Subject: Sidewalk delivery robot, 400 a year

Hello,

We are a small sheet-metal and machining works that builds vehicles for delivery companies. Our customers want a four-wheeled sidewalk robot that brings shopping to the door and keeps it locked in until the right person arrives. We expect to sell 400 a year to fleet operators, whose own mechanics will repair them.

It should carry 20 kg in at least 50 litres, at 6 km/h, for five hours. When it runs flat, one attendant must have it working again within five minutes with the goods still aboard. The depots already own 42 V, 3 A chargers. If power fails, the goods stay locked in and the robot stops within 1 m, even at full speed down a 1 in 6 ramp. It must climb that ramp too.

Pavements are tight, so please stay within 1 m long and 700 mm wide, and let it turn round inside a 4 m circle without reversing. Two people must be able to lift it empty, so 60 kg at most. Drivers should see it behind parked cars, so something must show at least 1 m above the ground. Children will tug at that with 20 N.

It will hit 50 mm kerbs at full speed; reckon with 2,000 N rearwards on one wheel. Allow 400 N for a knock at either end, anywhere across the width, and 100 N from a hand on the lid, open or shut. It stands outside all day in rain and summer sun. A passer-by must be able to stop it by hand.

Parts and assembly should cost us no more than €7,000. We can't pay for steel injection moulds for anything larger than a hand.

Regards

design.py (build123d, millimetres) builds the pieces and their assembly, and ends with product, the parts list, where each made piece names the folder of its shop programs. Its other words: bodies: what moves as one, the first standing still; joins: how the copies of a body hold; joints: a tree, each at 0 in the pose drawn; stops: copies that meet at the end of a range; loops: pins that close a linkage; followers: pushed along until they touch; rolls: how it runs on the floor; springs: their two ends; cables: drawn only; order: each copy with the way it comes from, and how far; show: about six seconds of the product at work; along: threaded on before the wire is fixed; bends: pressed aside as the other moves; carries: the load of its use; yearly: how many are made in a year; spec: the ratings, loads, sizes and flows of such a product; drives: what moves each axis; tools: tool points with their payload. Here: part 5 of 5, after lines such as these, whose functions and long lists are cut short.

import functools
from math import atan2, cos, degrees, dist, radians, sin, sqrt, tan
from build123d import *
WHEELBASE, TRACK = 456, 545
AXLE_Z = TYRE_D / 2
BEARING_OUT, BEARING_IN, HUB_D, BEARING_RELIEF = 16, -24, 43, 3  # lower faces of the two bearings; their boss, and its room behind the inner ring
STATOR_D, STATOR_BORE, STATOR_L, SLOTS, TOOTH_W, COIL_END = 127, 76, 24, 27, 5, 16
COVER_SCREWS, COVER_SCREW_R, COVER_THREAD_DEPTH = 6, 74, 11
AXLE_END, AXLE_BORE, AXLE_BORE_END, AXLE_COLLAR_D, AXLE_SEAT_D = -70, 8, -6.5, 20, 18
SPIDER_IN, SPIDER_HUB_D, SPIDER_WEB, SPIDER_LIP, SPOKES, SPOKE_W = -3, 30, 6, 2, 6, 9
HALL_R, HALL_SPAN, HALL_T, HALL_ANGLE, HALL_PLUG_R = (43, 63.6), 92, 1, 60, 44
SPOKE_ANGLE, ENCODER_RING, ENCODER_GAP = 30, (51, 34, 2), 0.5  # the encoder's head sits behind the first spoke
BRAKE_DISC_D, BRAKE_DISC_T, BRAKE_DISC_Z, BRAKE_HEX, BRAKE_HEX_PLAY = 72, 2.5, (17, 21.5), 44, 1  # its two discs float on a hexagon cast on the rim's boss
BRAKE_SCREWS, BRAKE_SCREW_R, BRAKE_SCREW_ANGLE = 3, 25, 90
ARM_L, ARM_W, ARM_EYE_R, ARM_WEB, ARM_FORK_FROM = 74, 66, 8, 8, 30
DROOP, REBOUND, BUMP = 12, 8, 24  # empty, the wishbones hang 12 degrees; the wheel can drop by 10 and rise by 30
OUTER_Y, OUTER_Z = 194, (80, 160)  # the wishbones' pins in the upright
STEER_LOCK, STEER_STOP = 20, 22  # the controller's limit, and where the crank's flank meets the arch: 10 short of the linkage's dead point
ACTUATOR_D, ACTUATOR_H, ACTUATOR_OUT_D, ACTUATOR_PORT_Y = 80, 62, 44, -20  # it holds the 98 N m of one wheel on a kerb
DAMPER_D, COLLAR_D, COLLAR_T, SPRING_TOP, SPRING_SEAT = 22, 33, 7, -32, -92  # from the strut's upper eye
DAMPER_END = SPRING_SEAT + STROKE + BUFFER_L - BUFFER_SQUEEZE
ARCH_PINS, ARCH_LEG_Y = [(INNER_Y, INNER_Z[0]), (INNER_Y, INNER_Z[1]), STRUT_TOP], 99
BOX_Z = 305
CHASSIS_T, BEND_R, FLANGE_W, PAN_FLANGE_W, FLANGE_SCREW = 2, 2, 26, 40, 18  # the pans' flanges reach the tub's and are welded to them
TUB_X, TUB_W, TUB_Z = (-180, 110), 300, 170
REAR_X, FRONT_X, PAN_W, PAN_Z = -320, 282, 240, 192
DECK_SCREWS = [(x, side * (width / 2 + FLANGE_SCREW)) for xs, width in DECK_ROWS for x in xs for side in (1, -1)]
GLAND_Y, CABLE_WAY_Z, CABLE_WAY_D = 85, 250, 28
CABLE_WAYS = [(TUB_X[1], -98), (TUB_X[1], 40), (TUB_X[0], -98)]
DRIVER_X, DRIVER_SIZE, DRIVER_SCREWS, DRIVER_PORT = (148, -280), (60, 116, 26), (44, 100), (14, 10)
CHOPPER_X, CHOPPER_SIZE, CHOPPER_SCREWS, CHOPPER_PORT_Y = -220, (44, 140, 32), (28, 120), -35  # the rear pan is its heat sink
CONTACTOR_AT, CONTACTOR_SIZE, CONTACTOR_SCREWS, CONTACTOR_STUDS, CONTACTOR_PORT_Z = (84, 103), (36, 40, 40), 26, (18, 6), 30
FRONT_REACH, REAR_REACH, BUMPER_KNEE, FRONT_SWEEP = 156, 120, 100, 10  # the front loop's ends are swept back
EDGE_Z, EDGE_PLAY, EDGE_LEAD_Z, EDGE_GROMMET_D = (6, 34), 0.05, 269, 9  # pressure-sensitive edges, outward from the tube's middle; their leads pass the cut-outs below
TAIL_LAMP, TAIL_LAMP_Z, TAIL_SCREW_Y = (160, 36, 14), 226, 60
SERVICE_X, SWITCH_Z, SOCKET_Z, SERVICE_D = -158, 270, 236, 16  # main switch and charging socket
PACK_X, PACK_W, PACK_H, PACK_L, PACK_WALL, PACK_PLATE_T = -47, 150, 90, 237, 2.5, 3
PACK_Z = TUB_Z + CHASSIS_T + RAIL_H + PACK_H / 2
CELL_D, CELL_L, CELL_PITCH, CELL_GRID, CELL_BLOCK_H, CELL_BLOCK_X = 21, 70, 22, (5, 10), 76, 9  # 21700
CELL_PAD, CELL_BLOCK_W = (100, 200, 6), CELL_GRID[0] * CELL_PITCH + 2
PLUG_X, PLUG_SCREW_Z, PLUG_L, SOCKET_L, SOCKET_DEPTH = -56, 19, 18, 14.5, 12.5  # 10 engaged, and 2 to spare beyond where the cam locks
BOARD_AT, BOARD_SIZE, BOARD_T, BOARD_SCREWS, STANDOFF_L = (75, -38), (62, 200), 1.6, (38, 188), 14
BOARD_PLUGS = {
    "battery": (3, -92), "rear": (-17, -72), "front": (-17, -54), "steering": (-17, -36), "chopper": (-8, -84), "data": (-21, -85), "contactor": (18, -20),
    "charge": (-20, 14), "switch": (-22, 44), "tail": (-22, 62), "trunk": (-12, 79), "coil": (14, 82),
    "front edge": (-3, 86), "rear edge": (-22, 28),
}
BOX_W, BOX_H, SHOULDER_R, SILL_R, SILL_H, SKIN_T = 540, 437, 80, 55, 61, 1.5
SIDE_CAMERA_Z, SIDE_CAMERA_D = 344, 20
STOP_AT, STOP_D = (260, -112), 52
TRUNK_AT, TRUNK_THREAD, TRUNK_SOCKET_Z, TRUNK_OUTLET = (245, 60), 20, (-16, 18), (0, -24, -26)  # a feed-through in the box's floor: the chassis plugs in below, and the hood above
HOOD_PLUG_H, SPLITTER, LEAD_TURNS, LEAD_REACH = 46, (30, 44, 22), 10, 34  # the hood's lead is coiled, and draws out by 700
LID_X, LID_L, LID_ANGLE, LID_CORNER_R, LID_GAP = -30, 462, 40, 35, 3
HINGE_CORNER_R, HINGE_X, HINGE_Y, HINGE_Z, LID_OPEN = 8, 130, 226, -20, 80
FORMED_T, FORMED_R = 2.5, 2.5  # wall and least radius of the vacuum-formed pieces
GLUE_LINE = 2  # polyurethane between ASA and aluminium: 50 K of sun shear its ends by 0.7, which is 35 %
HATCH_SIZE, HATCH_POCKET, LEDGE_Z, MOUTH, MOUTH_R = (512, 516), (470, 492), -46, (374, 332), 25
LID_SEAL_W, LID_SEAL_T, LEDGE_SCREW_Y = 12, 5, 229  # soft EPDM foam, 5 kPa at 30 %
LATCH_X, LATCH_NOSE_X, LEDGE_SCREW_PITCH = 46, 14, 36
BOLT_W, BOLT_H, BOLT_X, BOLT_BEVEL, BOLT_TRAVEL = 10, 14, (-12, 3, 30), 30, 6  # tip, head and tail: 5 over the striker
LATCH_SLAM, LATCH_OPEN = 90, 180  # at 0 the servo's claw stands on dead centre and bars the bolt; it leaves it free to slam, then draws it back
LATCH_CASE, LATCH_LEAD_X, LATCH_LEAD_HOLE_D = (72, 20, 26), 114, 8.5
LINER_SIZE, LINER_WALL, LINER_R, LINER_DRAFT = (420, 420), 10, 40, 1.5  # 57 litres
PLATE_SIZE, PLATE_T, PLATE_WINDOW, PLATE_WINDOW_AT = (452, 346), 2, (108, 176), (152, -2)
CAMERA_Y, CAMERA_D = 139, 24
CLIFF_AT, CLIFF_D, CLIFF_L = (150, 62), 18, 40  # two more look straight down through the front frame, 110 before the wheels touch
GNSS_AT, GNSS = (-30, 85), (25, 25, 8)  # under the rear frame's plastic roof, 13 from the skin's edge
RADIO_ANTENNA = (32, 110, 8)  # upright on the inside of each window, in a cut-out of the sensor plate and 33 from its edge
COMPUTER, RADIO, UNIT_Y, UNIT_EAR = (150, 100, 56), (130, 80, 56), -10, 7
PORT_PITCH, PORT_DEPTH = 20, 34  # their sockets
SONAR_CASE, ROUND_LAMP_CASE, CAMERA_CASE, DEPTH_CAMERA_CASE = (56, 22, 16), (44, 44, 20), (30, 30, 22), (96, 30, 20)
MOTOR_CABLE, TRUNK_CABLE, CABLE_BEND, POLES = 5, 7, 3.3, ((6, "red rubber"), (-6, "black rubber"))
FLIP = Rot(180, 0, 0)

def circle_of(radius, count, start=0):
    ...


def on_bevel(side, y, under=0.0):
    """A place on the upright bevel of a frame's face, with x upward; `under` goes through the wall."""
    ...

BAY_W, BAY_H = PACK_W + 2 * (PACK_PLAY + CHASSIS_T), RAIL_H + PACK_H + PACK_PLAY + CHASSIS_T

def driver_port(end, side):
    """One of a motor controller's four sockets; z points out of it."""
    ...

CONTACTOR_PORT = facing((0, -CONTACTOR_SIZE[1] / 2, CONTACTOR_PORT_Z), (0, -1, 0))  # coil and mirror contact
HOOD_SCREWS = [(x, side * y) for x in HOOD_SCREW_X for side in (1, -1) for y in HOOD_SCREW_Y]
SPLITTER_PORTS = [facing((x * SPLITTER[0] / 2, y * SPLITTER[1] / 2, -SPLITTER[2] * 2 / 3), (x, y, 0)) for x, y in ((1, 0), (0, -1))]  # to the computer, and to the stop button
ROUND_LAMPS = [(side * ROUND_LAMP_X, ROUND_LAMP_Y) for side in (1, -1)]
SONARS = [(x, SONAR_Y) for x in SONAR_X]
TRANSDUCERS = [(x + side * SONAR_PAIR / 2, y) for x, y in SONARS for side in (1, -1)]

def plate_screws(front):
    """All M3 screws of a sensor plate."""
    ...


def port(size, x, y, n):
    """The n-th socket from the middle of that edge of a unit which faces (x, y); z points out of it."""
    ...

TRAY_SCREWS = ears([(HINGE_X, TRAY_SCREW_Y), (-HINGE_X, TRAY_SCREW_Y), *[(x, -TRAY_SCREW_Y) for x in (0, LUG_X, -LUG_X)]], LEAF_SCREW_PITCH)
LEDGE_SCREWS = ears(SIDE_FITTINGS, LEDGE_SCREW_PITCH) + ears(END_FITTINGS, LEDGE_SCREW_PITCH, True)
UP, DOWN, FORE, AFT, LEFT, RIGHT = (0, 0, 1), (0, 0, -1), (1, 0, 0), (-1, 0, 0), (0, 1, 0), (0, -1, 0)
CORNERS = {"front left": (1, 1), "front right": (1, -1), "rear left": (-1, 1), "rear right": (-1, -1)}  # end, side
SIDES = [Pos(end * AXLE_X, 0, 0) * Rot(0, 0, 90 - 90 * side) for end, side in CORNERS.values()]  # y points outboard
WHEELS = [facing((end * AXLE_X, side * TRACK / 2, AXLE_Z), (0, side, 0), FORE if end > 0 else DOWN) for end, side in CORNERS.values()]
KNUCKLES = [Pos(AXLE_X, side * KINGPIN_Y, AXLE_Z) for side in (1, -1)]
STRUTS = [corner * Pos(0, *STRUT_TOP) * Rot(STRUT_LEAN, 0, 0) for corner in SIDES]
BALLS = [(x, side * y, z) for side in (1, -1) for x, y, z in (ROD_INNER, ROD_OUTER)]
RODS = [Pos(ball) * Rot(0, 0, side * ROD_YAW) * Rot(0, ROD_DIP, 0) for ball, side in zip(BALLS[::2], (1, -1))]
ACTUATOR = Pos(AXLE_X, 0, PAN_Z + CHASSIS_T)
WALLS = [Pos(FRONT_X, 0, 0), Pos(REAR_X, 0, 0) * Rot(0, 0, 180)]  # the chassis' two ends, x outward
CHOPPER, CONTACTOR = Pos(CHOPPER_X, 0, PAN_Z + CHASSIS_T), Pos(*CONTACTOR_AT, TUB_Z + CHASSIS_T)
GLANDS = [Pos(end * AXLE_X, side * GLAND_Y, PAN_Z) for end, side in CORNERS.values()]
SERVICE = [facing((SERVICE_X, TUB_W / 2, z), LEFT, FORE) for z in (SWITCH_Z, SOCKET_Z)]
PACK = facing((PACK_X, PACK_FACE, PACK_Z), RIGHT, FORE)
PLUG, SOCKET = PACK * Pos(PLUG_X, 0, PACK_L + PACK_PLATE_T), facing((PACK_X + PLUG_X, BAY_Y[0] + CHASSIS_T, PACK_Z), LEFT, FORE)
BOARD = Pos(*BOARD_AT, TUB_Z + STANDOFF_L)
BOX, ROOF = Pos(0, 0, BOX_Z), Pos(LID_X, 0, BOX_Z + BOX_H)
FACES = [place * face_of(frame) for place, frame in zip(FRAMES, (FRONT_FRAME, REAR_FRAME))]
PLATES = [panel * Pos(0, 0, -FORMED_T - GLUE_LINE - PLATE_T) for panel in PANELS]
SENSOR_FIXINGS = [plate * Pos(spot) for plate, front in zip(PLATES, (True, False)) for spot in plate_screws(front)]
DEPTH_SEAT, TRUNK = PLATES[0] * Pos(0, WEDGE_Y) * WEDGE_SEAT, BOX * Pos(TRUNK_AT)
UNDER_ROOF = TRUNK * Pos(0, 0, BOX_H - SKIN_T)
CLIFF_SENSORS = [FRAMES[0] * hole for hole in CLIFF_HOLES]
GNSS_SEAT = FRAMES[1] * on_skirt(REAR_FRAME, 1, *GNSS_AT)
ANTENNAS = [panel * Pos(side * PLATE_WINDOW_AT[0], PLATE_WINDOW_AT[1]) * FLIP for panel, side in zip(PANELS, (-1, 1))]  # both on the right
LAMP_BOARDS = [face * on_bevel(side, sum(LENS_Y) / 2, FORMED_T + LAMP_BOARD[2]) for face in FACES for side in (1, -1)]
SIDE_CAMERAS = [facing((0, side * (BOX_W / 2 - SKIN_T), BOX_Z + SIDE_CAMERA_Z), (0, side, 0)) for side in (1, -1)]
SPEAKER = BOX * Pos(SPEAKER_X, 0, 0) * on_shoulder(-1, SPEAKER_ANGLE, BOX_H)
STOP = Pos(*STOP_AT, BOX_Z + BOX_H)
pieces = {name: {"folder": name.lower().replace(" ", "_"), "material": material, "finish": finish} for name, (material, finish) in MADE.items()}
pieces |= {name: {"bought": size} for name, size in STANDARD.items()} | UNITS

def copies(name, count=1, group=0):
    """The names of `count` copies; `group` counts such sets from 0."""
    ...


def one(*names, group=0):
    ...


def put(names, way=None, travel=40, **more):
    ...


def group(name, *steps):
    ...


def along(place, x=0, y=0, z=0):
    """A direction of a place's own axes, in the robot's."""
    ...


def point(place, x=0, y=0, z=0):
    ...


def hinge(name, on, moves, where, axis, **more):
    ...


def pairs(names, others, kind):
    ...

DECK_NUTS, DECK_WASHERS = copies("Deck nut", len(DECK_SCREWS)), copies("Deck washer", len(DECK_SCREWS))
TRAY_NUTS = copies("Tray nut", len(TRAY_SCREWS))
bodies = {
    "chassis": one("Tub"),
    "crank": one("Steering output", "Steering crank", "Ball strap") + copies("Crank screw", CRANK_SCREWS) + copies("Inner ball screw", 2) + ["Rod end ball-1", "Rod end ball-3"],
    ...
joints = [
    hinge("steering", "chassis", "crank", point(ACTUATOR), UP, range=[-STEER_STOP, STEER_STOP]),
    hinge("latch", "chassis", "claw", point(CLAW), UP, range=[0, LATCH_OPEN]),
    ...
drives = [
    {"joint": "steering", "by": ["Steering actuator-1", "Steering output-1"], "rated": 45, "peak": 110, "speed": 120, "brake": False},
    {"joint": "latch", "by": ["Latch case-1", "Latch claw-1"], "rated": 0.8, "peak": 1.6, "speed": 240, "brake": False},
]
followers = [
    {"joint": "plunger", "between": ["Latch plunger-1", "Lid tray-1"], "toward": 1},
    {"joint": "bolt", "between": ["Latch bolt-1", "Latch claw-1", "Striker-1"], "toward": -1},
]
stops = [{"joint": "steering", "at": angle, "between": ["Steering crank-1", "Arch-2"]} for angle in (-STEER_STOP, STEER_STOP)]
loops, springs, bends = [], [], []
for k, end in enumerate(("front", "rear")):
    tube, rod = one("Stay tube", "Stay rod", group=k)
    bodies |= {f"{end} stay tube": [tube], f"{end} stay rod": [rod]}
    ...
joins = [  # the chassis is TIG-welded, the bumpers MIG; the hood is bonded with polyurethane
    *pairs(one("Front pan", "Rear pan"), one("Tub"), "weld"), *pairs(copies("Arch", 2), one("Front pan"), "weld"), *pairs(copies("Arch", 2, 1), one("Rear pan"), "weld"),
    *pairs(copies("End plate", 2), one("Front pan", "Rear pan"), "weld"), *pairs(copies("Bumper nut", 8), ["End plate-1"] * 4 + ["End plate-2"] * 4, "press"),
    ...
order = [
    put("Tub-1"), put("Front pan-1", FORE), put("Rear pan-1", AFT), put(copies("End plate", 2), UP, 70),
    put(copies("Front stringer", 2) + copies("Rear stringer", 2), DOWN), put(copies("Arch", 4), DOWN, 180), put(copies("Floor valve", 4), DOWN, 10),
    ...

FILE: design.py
for k, (corner, (end, side)) in enumerate(CORNERS.items()):
    steered, outward, inward, headward = end > 0, (0, side, 0), (0, -side, 0), (end, 0, 0)
    wheel, strut, flat = WHEELS[k], STRUTS[k], along(WHEELS[k], x=1)
    upright = f"Hub carrier-{k + 1}" if steered else f"Rear upright-{k - 1}"
    arms, bushes = copies("Wishbone", 2, k), [copies("Bush", 4, 2 * k + n) for n in (0, 1)]
    inner_rings, outer_rings = copies("Bearing inner ring", 2, k), copies("Bearing outer ring", 2, k)
    axle, key, spider, core, winding, hall, head, clamp, bung = one("Axle", "Key", "Stator carrier", "Stator core", "Winding", "Hall board", "Encoder head", "Axle clamp", "Cable seal", group=k)
    rim, rotor, scale_ring, cover, o_ring, seal, tyre, cap = one("Rim", "Magnet ring", "Encoder ring", "Motor cover", "Cover ring", "Shaft seal", "Tyre", "Wheel cap", group=k)
    (brake, washer, strut_pin, strut_clip), discs = one("Brake magnet", "Wave washer", "Strut pin", "Strut clip", group=k), copies("Brake disc", len(BRAKE_DISC_Z), k)
    sensors, brake_screws, spacers = copies("Hall sensor", 3, k), copies("Brake screw", BRAKE_SCREWS, k), copies("Strut spacer", 2, k)
    (tube, rod, buffer, spring), collars = one("Damper tube", "Damper rod", "Buffer", "Spring", group=k), copies("Spring collar", 2, k)
    long_pins, short_pins, long_clips, short_clips = copies("Long pin", 2, k), copies("Short pin", 2, k), copies("Pin clip", 2, k), copies("Pin clip", 2, len(CORNERS) + k)
    stator = [axle, key, spider, core, winding, hall, head, clamp, bung, brake, washer, *sensors, *brake_screws, *inner_rings, *copies("Clamp screw", 4, k)]
    holder = f"{corner} knuckle" if steered else f"{corner} upright"
    low_in, high_in, top = (point(SIDES[k], 0, y, z) for y, z in ARCH_PINS)
    low_out, high_out = (point(SIDES[k], 0, OUTER_Y, z) for z in OUTER_Z)
    bump = (side, 0, 0)

    bodies |= {
        f"{corner} lower arm": [arms[0], *bushes[0]], f"{corner} upper arm": [arms[1], *bushes[1]],
        f"{corner} upright": [upright, *short_pins, *short_clips, *(copies("Kingpin bush", 2, k) + one("Eye grommet", group=k) if steered else stator)],
        f"{corner} damper tube": [tube, *collars, *spacers], f"{corner} damper rod": [rod, buffer, spring],
        f"{corner} wheel": [rim, rotor, scale_ring, *discs, cover, o_ring, seal, tyre, cap, *outer_rings, *copies("Cover screw", COVER_SCREWS, k)],
    }
    joints += [  # joints without a range go as far as their loop takes them, not all round
        hinge(f"{corner} suspension", "chassis", f"{corner} lower arm", low_in, bump, range=[-REBOUND, BUMP], holds_by="load"),  # weight against the spring; a wheel drops only over a hollow
        hinge(f"{corner} upright", f"{corner} lower arm", f"{corner} upright", low_out, bump),
        hinge(f"{corner} upper arm", "chassis", f"{corner} upper arm", high_in, bump),
        hinge(f"{corner} strut", "chassis", f"{corner} damper tube", top, bump),
        {"name": f"{corner} damper", "type": "slide", "on": f"{corner} damper tube", "moves": f"{corner} damper rod", "at": point(strut, z=DAMPER_END), "axis": along(strut, z=1)},
    ]
    loops += [{"between": [f"{corner} {link}", f"{corner} upright"], "at": high_out, "axis": bump} for link in ("upper arm", "damper rod")]
    stops += [{"joint": f"{corner} suspension", "at": angle, "between": [rod, tube]} for angle in (-REBOUND, BUMP)]
    bends += [[buffer, tube]]
    springs += [{"copy": spring, "from": [f"{corner} damper rod", point(strut, z=SPRING_SEAT)], "to": [f"{corner} damper tube", point(strut, z=SPRING_TOP)]}]
    drives += [{"joint": f"{corner} wheel", "by": [core, rotor], "rated": 5, "peak": 14, "speed": 900, "brake": True}]  # 900 degrees/s is 6.1 km/h
    joins += [
        *pairs(bushes[0], arms[:1], "press"), *pairs(bushes[1], arms[1:], "press"), *pairs(spacers, [tube], "press"), *pairs(outer_rings, [rim, cover], "press"),
        [spider, axle, "glue"], [core, spider, "glue"], [hall, winding, "glue"], [head, spider, "glue"], [rotor, rim, "glue"], [scale_ring, cover, "glue"],
        *pairs(sensors, [core], "glue"), *pairs(sensors, [hall], "solder"), [seal, cover, "press"], [bung, axle, "press"], [tyre, rim, "snap"], [cap, rim, "snap"],
    ]
    order += [  # each bearing is pressed in by its outer ring, and then slides onto the axle
        group(f"{corner} stator", put(axle), put(key, flat), put(spider, outward), put([brake, *discs], outward), put(brake_screws, inward, 20), put(washer, outward, 15),
              put([core, winding], inward, 90), put(sensors, inward, 15), put(hall, inward), put(head, inward), put(bung, inward)),
        group(f"{corner} rim", put(rim), put([inner_rings[0], outer_rings[0]], inward, 60), put(rotor, inward, 60)),
        group(f"{corner} cover", put(cover), put([inner_rings[1], outer_rings[1]], outward), put(scale_ring, outward), put(seal, inward), put(o_ring, outward)),
        group(f"{corner} wheel", put(f"@{corner} stator"), put(f"@{corner} rim", outward, 60), put(f"@{corner} cover", inward, 70),
              put(copies("Cover screw", COVER_SCREWS, k), inward), put(tyre, outward, 70), put(cap, outward)),
        group(f"{corner} strut", put([tube, rod, buffer]), put(spring, along(strut, z=1), 110), *[put(collar, along(strut, z=1)) for collar in collars],
              *[put(name, along(strut, x=way), 10) for name, way in zip(spacers, (1, -1))]),
        *[group(f"{corner} arm {n + 1}", put(arm), *[put(bush, along(SIDES[k], x=way), 12) for bush, way in zip(bushes[n], (1, -1, -1, 1))]) for n, arm in enumerate(arms)],
    ]
    if steered:
        knuckle, kingpins, (high_bush, low_bush) = one("Knuckle", "Right knuckle")[k], copies("Kingpin screw", 2, k), copies("Kingpin bush", 2, k)
        ends, balls, nuts = copies("Rod end", 2, k), copies("Rod end ball", 2, k), copies("Rod nut", 2, k)
        track_rod, outer_screw = one("Track rod", "Outer ball screw", group=k)
        bodies |= {holder: [knuckle, *kingpins, *stator, balls[1], outer_screw], f"{corner} track rod": [track_rod, *ends, *nuts]}
        joints += [
            hinge(f"{corner} kingpin", f"{corner} upright", holder, point(KNUCKLES[k]), UP),
            {"name": f"{corner} track rod", "type": "ball", "on": "crank", "moves": f"{corner} track rod", "at": BALLS[2 * k], "axis": along(RODS[k], x=1)},
        ]
        loops += [{"between": [f"{corner} track rod", holder], "type": "ball", "at": BALLS[2 * k + 1]}]
        joins += pairs([high_bush, low_bush], [upright], "press") + [[f"Eye grommet-{k + 1}", upright, "snap"]]
        order += [
            group(f"{corner} upright", put(upright), put(f"Eye grommet-{k + 1}", inward, 15),
                  put(high_bush, DOWN, 12), put(low_bush, UP, 12), put(knuckle, outward), put(kingpins[0], UP), put(kingpins[1], DOWN)),
            group(f"{corner} track rod", put(track_rod), *[put(names, along(RODS[k], x=way)) for n, way in enumerate((-1, 1)) for names in (nuts[n], [ends[n], balls[n]])]),
        ]
    joints += [hinge(f"{corner} wheel", holder, f"{corner} wheel", point(wheel), LEFT)]
    order += [
        put([f"@{corner} arm 1", f"@{corner} arm 2"], outward), put(long_pins, headward, 90), put(f"@{corner} upright" if steered else upright, outward),
        put(f"@{corner} strut", (0, side * 0.7, 0.7), 30), put([strut_pin, *short_pins], headward, 90), put([strut_clip, *long_clips, *short_clips], outward, 14),
    ]
    if steered:
        order += [put(f"@{corner} track rod", AFT, 25), put(outer_screw, UP, 40)]
    order += [put(f"@{corner} wheel", outward, 60), put(clamp, flat, 15), put(copies("Clamp screw", 4, k), flat, 25)]

order += [
    put("Ball strap-1", DOWN, 20), put(copies("Inner ball screw", 2), DOWN),
    group("depth camera", put("Camera wedge-1"), put(copies("Camera insert", 2) + one("Depth camera gasket"), along(DEPTH_SEAT, z=-1), 8),
          put("Depth camera-1", path=[along(DEPTH_SEAT, z=-8), along(PLATES[0], z=-40)]), put(copies("Camera screw", 2), along(DEPTH_SEAT, z=-1), 25)),
]
IN_FRAMES = [
    [put(copies("Cliff sensor", 2), along(CLIFF_SENSORS[0], z=-1), 45), put(copies("Cliff sensor nut", 2), along(CLIFF_SENSORS[0], z=1), 45)],
    [put("Satellite antenna-1", DOWN, 12)],
]
for k, (end, name, lamps, more) in enumerate(((1, "Front", "Headlamp", ["@depth camera", "Computer-1"]), (-1, "Rear", "Reversing lamp", ["Radio unit-1"]))):
    (frame, plate, glass), bead = one(f"{name} frame", f"{name} sensor plate", f"{name} window"), f"Plate bead-{k + 1}"
    out, back, share = along(FACES[k], z=1), along(FACES[k], z=-1), slice(len(plate_screws(True)), None) if k else slice(len(plate_screws(True)))
    nuts, screws = (copies(kind, len(SENSOR_FIXINGS))[share] for kind in ("Sensor nut", "Sensor screw"))
    lenses, boards, strip, nut_plates = copies("Amber lens", 4, k), copies("Lamp board", 2, k), f"Sonar strip-{k + 1}", copies("Nut plate", 2, 1 - k)
    gaskets = [*copies("Sonar gasket", len(TRANSDUCERS), k), *copies("Lamp gasket", 2, k), f"Camera gasket-{k + 1}", *(one("Wedge gasket") if end > 0 else [])]
    bevels = [along(FACES[k] * on_bevel(side, 0), z=1) for side in (1, -1)]
    joins += pairs([bead, glass, strip, *lenses, *boards, *nut_plates], [frame], "glue") + pairs(nuts, [plate], "press") + pairs([bead, *gaskets], [plate], "glue")
    bracket, halves, edge = f"{name} bumper bracket-1", copies(f"{name} bumper half", 2), f"{name} bumper edge-1"
    joins += [*pairs(halves, [bracket], "weld"), [*halves, "weld"], *[[edge, half, "glue"] for half in halves]]
    order += [
        group(f"{name} bumper", put(bracket), *[put(half, (end, 0, 0)) for half in halves]),
        put(f"@{name} bumper", (end, 0, 0)), put(copies("Bumper screw", 4, k), (end, 0, 0), 20), put(edge, (end, 0, 0)),
        group(f"{name} sensors", put(plate), put(nuts, out, 8), put([*copies("Sonar", 3, k), *copies(lamps, 2), f"Camera-{k + 1}", *more], back), put(screws, back), put(gaskets, out)),
        group(f"{name} end", put(frame), put(nut_plates, UP), *[step for n, way in enumerate(bevels) for step in (put(boards[n], [-v for v in way], 20), put(lenses[2 * n:2 * n + 2], way))],
              put(bead, in_place="poured"), put(f"@{name} sensors", back, 60), *IN_FRAMES[k], put([glass, strip], out), put(f"Radio antenna-{k + 1}", back, 20)),
    ]

order += [
    group("cells", put("Cell block-1"), put("Battery management-1", AFT), put("Cell pad-1", UP), put("Cell pad-2", DOWN)),
    group("pack back", put("Pack back-1"), put(one("Pack nose", "Battery plug", "Relief vent"), RIGHT), put(copies("Connector screw", 2, 1) + one("Vent nut"), LEFT)),
    group("pack front", put("Pack front-1"), put("Handle-1", LEFT), put(copies("Handle screw", 2), RIGHT), put(one("Lock housing", "Lock plug"), LEFT), put("Lock nut-1", RIGHT)),
    group("battery", put("Pack case-1"), put("@cells", LEFT, 250), put("@pack back", RIGHT), put("@pack front", LEFT), put(copies("Pack screw", 4), LEFT), put(copies("Pack screw", 4, 1), RIGHT)),
    put("@battery", LEFT, 270),
    *[put(name, path=[[0, -10, 0], [0, 0, 100]]) for name in one("Lock cam", "Cam washer")], put("Cam screw-1", path=[[0, -15, 0], [0, 0, 100]]),  # fitted with the lock, and passes its keyhole unlocked
    group("hinge plate", put("Hinge plate-1"), put(TRAY_NUTS[:4], UP, 8)), group("striker plate", put("Striker plate-1"), put(TRAY_NUTS[4:], UP, 8)),
    group("lid", put("Lid tray-1"), put(["@hinge plate", "@striker plate"], UP, 50), put("Tray bead-1", in_place="poured"), put("Lid-1", UP),
          put(copies("Hinge leaf", 2) + copies("Hinge base", 2) + one("Striker"), DOWN),
          *[put(one("Stay foot", "Stay tube", "Stay rod", "Stay lug", group=k), DOWN) for k in (0, 1)], put(copies("Tray screw", len(TRAY_SCREWS)), DOWN, 15)),
    group("hood", put("Skin-1"), put("Hatch bead-1", in_place="poured"), put("Hatch frame-1", DOWN, 400), put("Lid seal-1", UP, 60), put("Ledge grommet-1", DOWN, 10),
          put(one("Latch case", "Latch bolt", "Latch claw", "Latch plunger"), path=[[0, 30, 0], [0, 0, 60]]),
          put("Side camera-1", RIGHT), put("Side camera-2", LEFT), put("Speaker-1", along(SPEAKER, z=-1)),
          put("Stop button-1", UP, 45), put(one("Stop button nut", "Lead splitter"), DOWN), put("Mast socket-1", LEFT), put("Mast plate-1", RIGHT), put(copies("Mast screw", 2), RIGHT),
          put(one("Front frame bead", "Rear frame bead"), in_place="poured"), put("@Front end", FORE, 80), put("@Rear end", AFT, 80), put(copies("Drain", 4), DOWN, 20),
          put("@lid", UP, 60, aside={"Latch bolt-1": [BOLT_TRAVEL, 0, 0]}),
          put(copies("Ledge plate", 3) + copies("Hinge bracket", 2), DOWN), put(copies("Ledge screw", len(LEDGE_SCREWS)), DOWN)),
    group("box", put("Belly-1"), put(DECK_NUTS, UP, 8), put(copies("Floor grommet", 4) + one("Trunk socket"), UP, 25), put("Trunk nut-1", DOWN, 20),
          put("Seam strip-1", RIGHT), put("Seam strip-2", LEFT), put(copies("Sill tape", 2) + copies("Hood washer", len(HOOD_SCREWS)), UP, 70), put("Liner-1", UP),
          put("Hood plug-1", UP, 20),  # plugged in while the hood hangs clear above the liner; its lead coils up as the hood comes down
          put("@hood", UP, 400), put(copies("Hood screw", 8) + one("Trunk plug"), DOWN, 20)),
    put("Deck gasket-1", UP), put(DECK_WASHERS, UP, 10), put("@box", UP), put(copies("Deck screw", len(DECK_SCREWS)), DOWN, 15),
    group("flag", put("Mast-1"), put("Flag sleeve-1", UP, 170), put("Mast cap-1", UP, 50), put("Pennant-1", LEFT)), put("@flag", UP, 50), put("Mast set screw-1", LEFT, 15),
]


def laid(body, d, *corners):
    """A cable's points along straight runs on one body, with a bend of more than three diameters at each corner."""
    corners = [Vector(corner) for corner in corners]
    ways = [(b - a).normalized() for a, b in zip(corners, corners[1:])]
    points = [(corners[0], ways[0])]
    for corner, before, after in zip(corners[1:], ways, ways[1:]):
        tangent = CABLE_BEND * d * tan(radians(before.get_angle(after)) / 2)
        points += [(corner - before * tangent, before), (corner + after * tangent, after)] if tangent > 0.1 else []
    return [[body, [round(v, 3) for v in where], [round(v, 4) for v in way]] for where, way in points + [(corners[-1], ways[-1])]]


def lead(d, *corners, body="chassis", finish="black rubber", onward=()):
    return {"d": d, "finish": finish, "through": laid(body, d, *corners) + list(onward)}


def from_board(plug, height):
    """Rises from a plug of the power board."""
    foot = point(BOARD, *BOARD_PLUGS[plug], BOARD_T)
    return foot, (*foot[:2], height)


def into(socket, straight):
    return point(socket, z=straight), point(socket)


def unit_port(k, *which):
    """A socket of the computer (0) or of the radio unit (1)."""
    return PLATES[k] * Pos(0, UNIT_Y) * port((COMPUTER, RADIO)[k], *which)


def sensor_lead(k, spot, case, edge, n):
    (x, y), across = spot, n * PORT_PITCH
    turn = [point(PLATES[k], across, y, -PORT_DEPTH)] if across != x else []
    return lead(3, point(PLATES[k], x, y, -case[2]), point(PLATES[k], x, y, -PORT_DEPTH), *turn, point(unit_port(k, 0, edge, n)))

DRIVERS = {1: Pos(DRIVER_X[0], 0, PAN_Z + CHASSIS_T), -1: Pos(DRIVER_X[1], 0, PAN_Z + CHASSIS_T)}
(FRONT_WALL, FRONT_WAY), (_, TRUNK_WAY), (REAR_WALL, REAR_WAY) = CABLE_WAYS
WAY_LOW, WAY_HIGH, OVER_BAY, BESIDE_LINER = CABLE_WAY_Z - 4, CABLE_WAY_Z + 5, TUB_Z + BAY_H + 13, LINER_SIZE[1] / 2 + 20
FRONT_SUPPLY, REAR_SUPPLY = (DRIVERS[end] * driver_port(-end, -1) for end in (1, -1))
BMS_X, TAIL_Z, LATCH_LEAD_Z = CELL_BLOCK_X - CELL_BLOCK_W / 2 - 5, TAIL_LAMP_Z + 8, LEDGE_Z + LATCH_CASE[2] - 4

# Supply rails
#   36 V battery, 26 A at most: cell block, management unit (trips at 40 A, reports by CAN), blind-mate plug, 2 x 4 mm2, fuse F1 (30 A) on the power board.
#     The charging socket (3 A) feeds it through F3 (5 A) and transistors wired as ideal diodes, so its pins are dead; a charger's voltage is reported, and bars driving.
#   36 V drives, 24 A: from F1 through the contactor (2 x 4 mm2), then a fuse each: F4 and F5 (15 A) to the motor controllers (10 A each, 2 x 1.5 mm2), F6 (5 A) to the
#     steering actuator (4 A, 2 x 0.75 mm2). Each of these leads also has CAN and the enable line. The brake chopper hangs on F4 (13 A, 2 x 1.5 mm2), and holds the rail
#     at 43 V when the pack takes no charge: 70 kg down 17 % at 1.7 m/s return 175 W, and its 560 W slow them there by 3 m/s2; the controllers return no more than that.
#   12 V, 5 A: from F1 through F2 (5 A) and the main switch to converter U1; it feeds, by the trunk, the computer and the contactor's coil.
#   24 V, 0.7 A and 5 V, 0.1 A: each motor controller's own, for its two brakes and for Hall boards and encoders.
# Loads and inputs
#   Hub motors (1.3 N m/A: 4 A rated, 12 A peak), brakes, Hall boards and encoders: one cable a wheel (3 x 0.75 + 9 x 0.08 mm2), through axle and gland, to that axle's controller.
#     The motors brake in service. The four brakes close by their springs whenever drive rail or enable line is lost: 32 N m are 296 N at the tyres, against 115 N
#     for 70 kg on 17 %; they stop it there from 1.7 m/s in 0.6 m.
#   Stop button: its lead and the computer's meet in the splitter under the roof, and go by the hood's coiled lead and plug to the trunk. One contact lies in series with the contactor's coil and with Q1, which the computer's watchdog
#     holds on. The other passes the watchdog's line on as enable, without which the drives have no torque and the brakes no current.
#     On the power board enable runs through the contacts of both bumper edges in series; the controllers report its loss by CAN, and the computer then drops
#     the watchdog until an operator's reset.
#     The computer reads the contactor's mirror contact; after a stop it raises the watchdog again only if that has closed, and on an operator's reset.
#   Front cameras, sonars, cliff sensors, headlamps and lamp boards, side cameras, speaker and latch: a lead each to the computer's inputs and switched outputs.
#   Rear camera, sonars, reversing lamps, lamp boards and the three antennas: a lead each to the radio unit, which a link along the left side joins to the computer.
#   Tail lamp: a switched output of the computer, by the trunk and the power board. Nothing has a fan.
# The clips along each run, and the sealed plug at which a wheel's cable parts beside its gland, aren't drawn
cables = []
for y, colour in POLES:  # cells to management unit, on to the plug, and from the socket to the power board
    (x, plug_y, z), _ = from_board("battery", 0)
    behind = point(SOCKET, 0, y, -24)
    cables += [
        lead(4, point(PACK, BMS_X + 4.2, 5.4 * y, 15), point(PACK, BMS_X - 2, 5 * y, PACK_L / 2 - 60), body="battery", finish=colour),
        lead(4, point(PACK, BMS_X, y, PACK_L / 2 + 60), point(PACK, BMS_X, y, PACK_L - 45), point(PACK, PLUG_X, y, PACK_L - 20), point(PLUG, 0, y, -5), body="battery", finish=colour),
        lead(4, point(SOCKET, 0, y, -5), behind, (x + y / 2, behind[1], PACK_Z - y), (x + y / 2, plug_y, z), finish=colour),
    ]
for side in (1, -1):  # to the contactor's two studs
    (x, y, z), stud = from_board("contactor", 0)[0], point(CONTACTOR, side * CONTACTOR_STUDS[0] / 2, 0, CONTACTOR_SIZE[2] + CONTACTOR_STUDS[1])
    cables += [lead(4, (x + side * 3.6, y, z), (x + side * 3.6, y, stud[2] + 15), (*stud[:2], stud[2] + 15), stud, finish="red rubber")]
cables += [  # the management unit's data lead to the plug, in the battery; the rest from the power board, in the chassis
    lead(2.5, point(PACK, BMS_X, 0, PACK_L / 2 + 60), point(PACK, BMS_X, 0, PACK_L - 45), point(PACK, PLUG_X, 0, PACK_L - 20), point(PLUG, 0, 0, -5), body="battery"),
    lead(2.5, *from_board("data", PACK_Z), point(SOCKET, 0, 0, -17), point(SOCKET, 0, 0, -5)),
    lead(3, *from_board("coil", point(CONTACTOR * CONTACTOR_PORT)[2]), *into(CONTACTOR * CONTACTOR_PORT, 14)),
    lead(5, *from_board("chopper", WAY_HIGH + 18), (-125, -128, WAY_HIGH + 18), (REAR_WALL + 22, REAR_WAY - 4, WAY_HIGH), (REAR_WALL - 20, REAR_WAY - 4, WAY_HIGH),
         *into(CHOPPER * Pos(0, CHOPPER_PORT_Y, CHOPPER_SIZE[2]), 40)),
    lead(6, *from_board("front", WAY_LOW), (FRONT_SUPPLY.position.X, FRONT_WAY - 3, WAY_LOW), *into(FRONT_SUPPLY, 43)),
    lead(6, *from_board("rear", WAY_HIGH + 8), (28, -118, WAY_HIGH + 8), (-125, -118, WAY_HIGH + 8), (REAR_WALL + 22, REAR_WAY - 3, WAY_LOW), (REAR_SUPPLY.position.X, REAR_WAY - 3, WAY_LOW), *into(REAR_SUPPLY, 43)),
    lead(5, *from_board("steering", WAY_HIGH), (FRONT_WALL - 20, FRONT_WAY + 4, WAY_HIGH), (FRONT_WALL + 25, FRONT_WAY + 4, WAY_HIGH), *into(ACTUATOR * Pos(0, ACTUATOR_PORT_Y, ACTUATOR_H), 35)),
    lead(3, *from_board("tail", OVER_BAY), (REAR_WALL + 30, REAR_WAY + 4, OVER_BAY), (REAR_WALL + 30, REAR_WAY + 4, WAY_HIGH), (REAR_WALL - 20, REAR_WAY + 4, WAY_HIGH),
         (REAR_X + 30, 0, TAIL_Z), (REAR_X, 0, TAIL_Z)),
    lead(4, *from_board("switch", OVER_BAY + 5), (SERVICE_X + 20, 60, OVER_BAY + 5), *into(SERVICE[0] * FLIP * Pos(0, 0, 22), 30)),
    lead(4, *from_board("charge", OVER_BAY + 5), (SERVICE_X + 10, 30, OVER_BAY + 5), *into(SERVICE[1] * FLIP * Pos(0, 0, 22), 60)),
    lead(3, *from_board("front edge", CABLE_WAY_Z), (FRONT_WALL + 20, TRUNK_WAY + 7, CABLE_WAY_Z), (FRONT_WALL + 75, TRUNK_WAY, EDGE_LEAD_Z),
         (FRONT_X - 17, 0, EDGE_LEAD_Z), point(WALLS[0], FRONT_REACH + EDGE_Z[0], 0, EDGE_LEAD_Z)),
    lead(3, *from_board("rear edge", OVER_BAY - 6), (REAR_WALL + 42, REAR_WAY + 7, OVER_BAY - 6), (REAR_WALL + 42, REAR_WAY + 7, CABLE_WAY_Z - 2),
         (REAR_WALL - 20, REAR_WAY + 7, CABLE_WAY_Z - 2), (REAR_X + 70, 0, EDGE_LEAD_Z), point(WALLS[1], REAR_REACH + EDGE_Z[0], 0, EDGE_LEAD_Z)),
]
OUTLET, LEAD_FOOT, LEAD_HEAD = point(TRUNK, *TRUNK_OUTLET), HOOD_PLUG_H + 24, BOX_H - SKIN_T - SPLITTER[2] - 24
LEAD_CORNERS = circle_of(LEAD_REACH, 4, -90) * LEAD_TURNS + [(0, -LEAD_REACH)]
COILED_LEAD = [point(TRUNK, x, y + LEAD_REACH, LEAD_FOOT + (LEAD_HEAD - LEAD_FOOT) * n / (4 * LEAD_TURNS)) for n, (x, y) in enumerate(LEAD_CORNERS)]
TO_COMPUTER, TO_STOP = (UNDER_ROOF * socket for socket in SPLITTER_PORTS)
cables += [  # the trunk's loop in the front pan lets the box rise by 250 to be unplugged; above the floor the coiled lead lets the hood rise by 700, well clear of the liner
    lead(TRUNK_CABLE, *from_board("trunk", CABLE_WAY_Z), (FRONT_WALL + 40, TRUNK_WAY, CABLE_WAY_Z), (FRONT_WALL + 55, -90, OUTLET[2] + 8), (OUTLET[0], -90, OUTLET[2]), OUTLET),
    lead(TRUNK_CABLE, point(TRUNK, z=HOOD_PLUG_H), *COILED_LEAD, point(UNDER_ROOF, z=-SPLITTER[2])),
    lead(6, *into(TO_COMPUTER, 28)[::-1], (TO_COMPUTER.position.X + 28, TRUNK_AT[1], 640), *into(unit_port(0, 0, 1, 3), 40)),
    lead(4, *into(TO_STOP, 50)[::-1], (STOP_AT[0], STOP_AT[1] + 50, STOP.position.Z - 60), *into(STOP * FLIP * Pos(0, 0, 36), 24)),
]
cables += [  # from the computer to radio unit, latch, speaker, side cameras, depth camera and cliff sensors; and the antennas' leads
    lead(6, *into(unit_port(0, 1, 0, -1), 60)[::-1], (270, BESIDE_LINER, 490), (-300, BESIDE_LINER, 490), *into(unit_port(1, -1, 0, -1), 60)),
    lead(2.5, point(ROOF, LATCH_NOSE_X + LATCH_CASE[0] - 5, -LEDGE_SCREW_Y, LATCH_LEAD_Z), *[point(ROOF, LATCH_LEAD_X, -LEDGE_SCREW_Y, z) for z in (LATCH_LEAD_Z, LEDGE_Z - 30)],
         (250, -BESIDE_LINER, 560), *into(unit_port(0, -1, 0, -1), 60)),
    lead(3, point(SPEAKER, z=-18), point(SPEAKER, z=-50), *into(unit_port(0, 0, 1, -1), 60)),
    *[lead(3, point(camera, z=-22), point(camera, z=-38), (250, side * BESIDE_LINER, BOX_Z + SIDE_CAMERA_Z), *into(unit_port(0, side, 0, 1), 60)) for camera, side in zip(SIDE_CAMERAS, (1, -1))],
    lead(3, *[point(DEPTH_SEAT, PORT_PITCH, 0, z) for z in (-DEPTH_CAMERA_CASE[2], -61)], point(unit_port(0, 0, 1, 1))),
    *[lead(3, *[point(sensor, z=CLIFF_L - FORMED_T + z) for z in (0, 25)], *into(unit_port(0, 0, -1, 3 * side), 25)) for sensor, side in zip(CLIFF_SENSORS, (1, -1))],
    lead(3, point(GNSS_SEAT, z=GNSS[2]), point(GNSS_SEAT, z=30), *into(unit_port(1, 0, 1, -1), 125)),
    lead(3, *[point(ANTENNAS[0], 0, 30, z) for z in (RADIO_ANTENNA[2], 90)], (220, -BESIDE_LINER, 490), (-300, -BESIDE_LINER, 490), *into(unit_port(1, 1, 0, -1), 50)),
    lead(3, *[point(ANTENNAS[1], 0, -12, z) for z in (RADIO_ANTENNA[2], PLATE_T + GLUE_LINE + FORMED_T + PORT_DEPTH)], *into(unit_port(1, 1, 0, 1), 30)),
]
for k in (0, 1):  # sensors and lamps of each end
    cables += [sensor_lead(k, (0, CAMERA_Y), CAMERA_CASE, 1, 0)]
    cables += [sensor_lead(k, spot, ROUND_LAMP_CASE, 1, n) for spot, n in zip(ROUND_LAMPS, (2, -2))]
    cables += [sensor_lead(k, spot, SONAR_CASE, -1, n) for spot, n in zip(SONARS, (-2, 0, 2))]
    cables += [lead(3, point(board), point(board, z=-44), point(unit_port(k, side, 0, 0))) for board, side in zip(LAMP_BOARDS[2 * k:], (1, -1))]
for k, (corner, (end, side)) in enumerate(CORNERS.items()):  # motor cables, and inside each wheel the leads of Hall board, encoder and brake
    wheel, holder = WHEELS[k], f"{corner} knuckle" if end > 0 else f"{corner} upright"
    terminal, off_centre, socket = STATOR_BORE / 2 - 7, (MOTOR_CABLE - AXLE_BORE) / 2 + 0.1, DRIVERS[end] * driver_port(end, side)
    through_eye = [[f"{corner} upright", point(SIDES[k], 0, OUTER_Y - ARM_EYE_R, AXLE_Z), (0, -side, 0)]]
    through_gland = laid("chassis", MOTOR_CABLE, point(GLANDS[k], z=-24), point(GLANDS[k], z=32), *into(socket, GLAND_Y - DRIVER_SIZE[1] / 2))
    in_axle = [point(wheel, x, 0, z) for x, z in ((terminal, AXLE_BORE_END), (off_centre, AXLE_BORE_END), (off_centre, -35), (0, AXLE_END + 15), (0, AXLE_END))]
    hall, head, between_spokes, plug_z = wheel * Rot(0, 0, HALL_ANGLE), wheel * Rot(0, 0, SPOKE_ANGLE), wheel * Rot(0, 0, -60), -COIL_END - HALL_T - 1.5
    cables += [
        lead(MOTOR_CABLE, *in_axle, body=holder, onward=through_eye + through_gland),
        lead(1.5, point(hall, HALL_PLUG_R, 0, plug_z), point(hall, 34, 0, plug_z), point(wheel, terminal + 3, 2, -COIL_END - 0.75), body=holder),
        lead(1.5, point(head, HUB_D / 2 + 9 / 2, 0, -7), point(head, 32, 0, -7), point(wheel, terminal + 2, 6, -7), body=holder),
        lead(2, point(between_spokes, 27, 0, SPIDER_IN + SPIDER_WEB), point(between_spokes, 27, 0, -9), point(wheel, terminal + 2, -6, -9), body=holder),
    ]


def sprung(front, rear):
    return {f"{corner} suspension": front if end > 0 else rear for corner, (end, _) in CORNERS.items()}


product = {
    "name": "Sidewalk delivery robot",
    "yearly": 400,
    "pieces": pieces,
    "bodies": bodies,
    "joins": joins,
    "joints": joints,
    "loops": loops,
    "stops": stops,
    "followers": followers,
    "springs": springs,
    "bends": bends,
    "drives": drives,
    "cables": cables,
    "rolls": {"along": FORE, "wheels": [[f"{corner} wheel", f"Tyre-{k + 1}"] for k, corner in enumerate(CORNERS)]},
    "tools": [{"on": "Liner-1", "at": [LID_X, 0, BOX_Z + SKIN_T + LINER_WALL], "payload_kg": 20}],
    "carries": [{"on": ["Liner-1"], "newtons": 200}],
    "order": order,
    "show": [
        {"move": {"roll": 400, "steering": STEER_LOCK, **sprung(0, 0)}, "seconds": 0.9},
        {"move": {"roll": 700, "steering": -STEER_LOCK, **sprung(BUMP, 0)}, "seconds": 0.9},
        {"move": {"roll": 700 + WHEELBASE, "steering": 0, **sprung(0, BUMP)}, "seconds": 0.9},
        {"move": {"roll": 1400, **sprung(0, 0)}, "seconds": 0.6},
        {"move": {"latch": LATCH_OPEN}, "seconds": 0.8},
        {"move": {"lid": LID_OPEN}, "seconds": 1},
        {"move": {"latch": LATCH_SLAM}, "seconds": 0.4},
        {"move": {"lid": 0}, "seconds": 0.9},
        {"move": {"latch": 0}, "seconds": 0.4},
    ],
    "spec": {
        "grams": 44000,
        "volts": 36, "watts": 173, "run_hours": 5,
        "loads": [{"on": "Front bumper half-1", "newtons": 400, "way": AFT}, {"on": "Rear bumper half-1", "newtons": 400, "way": FORE}, {"joint": "lid", "newtons": 100},
                  {"on": "Axle-1", "newtons": 2000, "way": AFT}],  # a 50 mm kerb met at full speed
    },
}
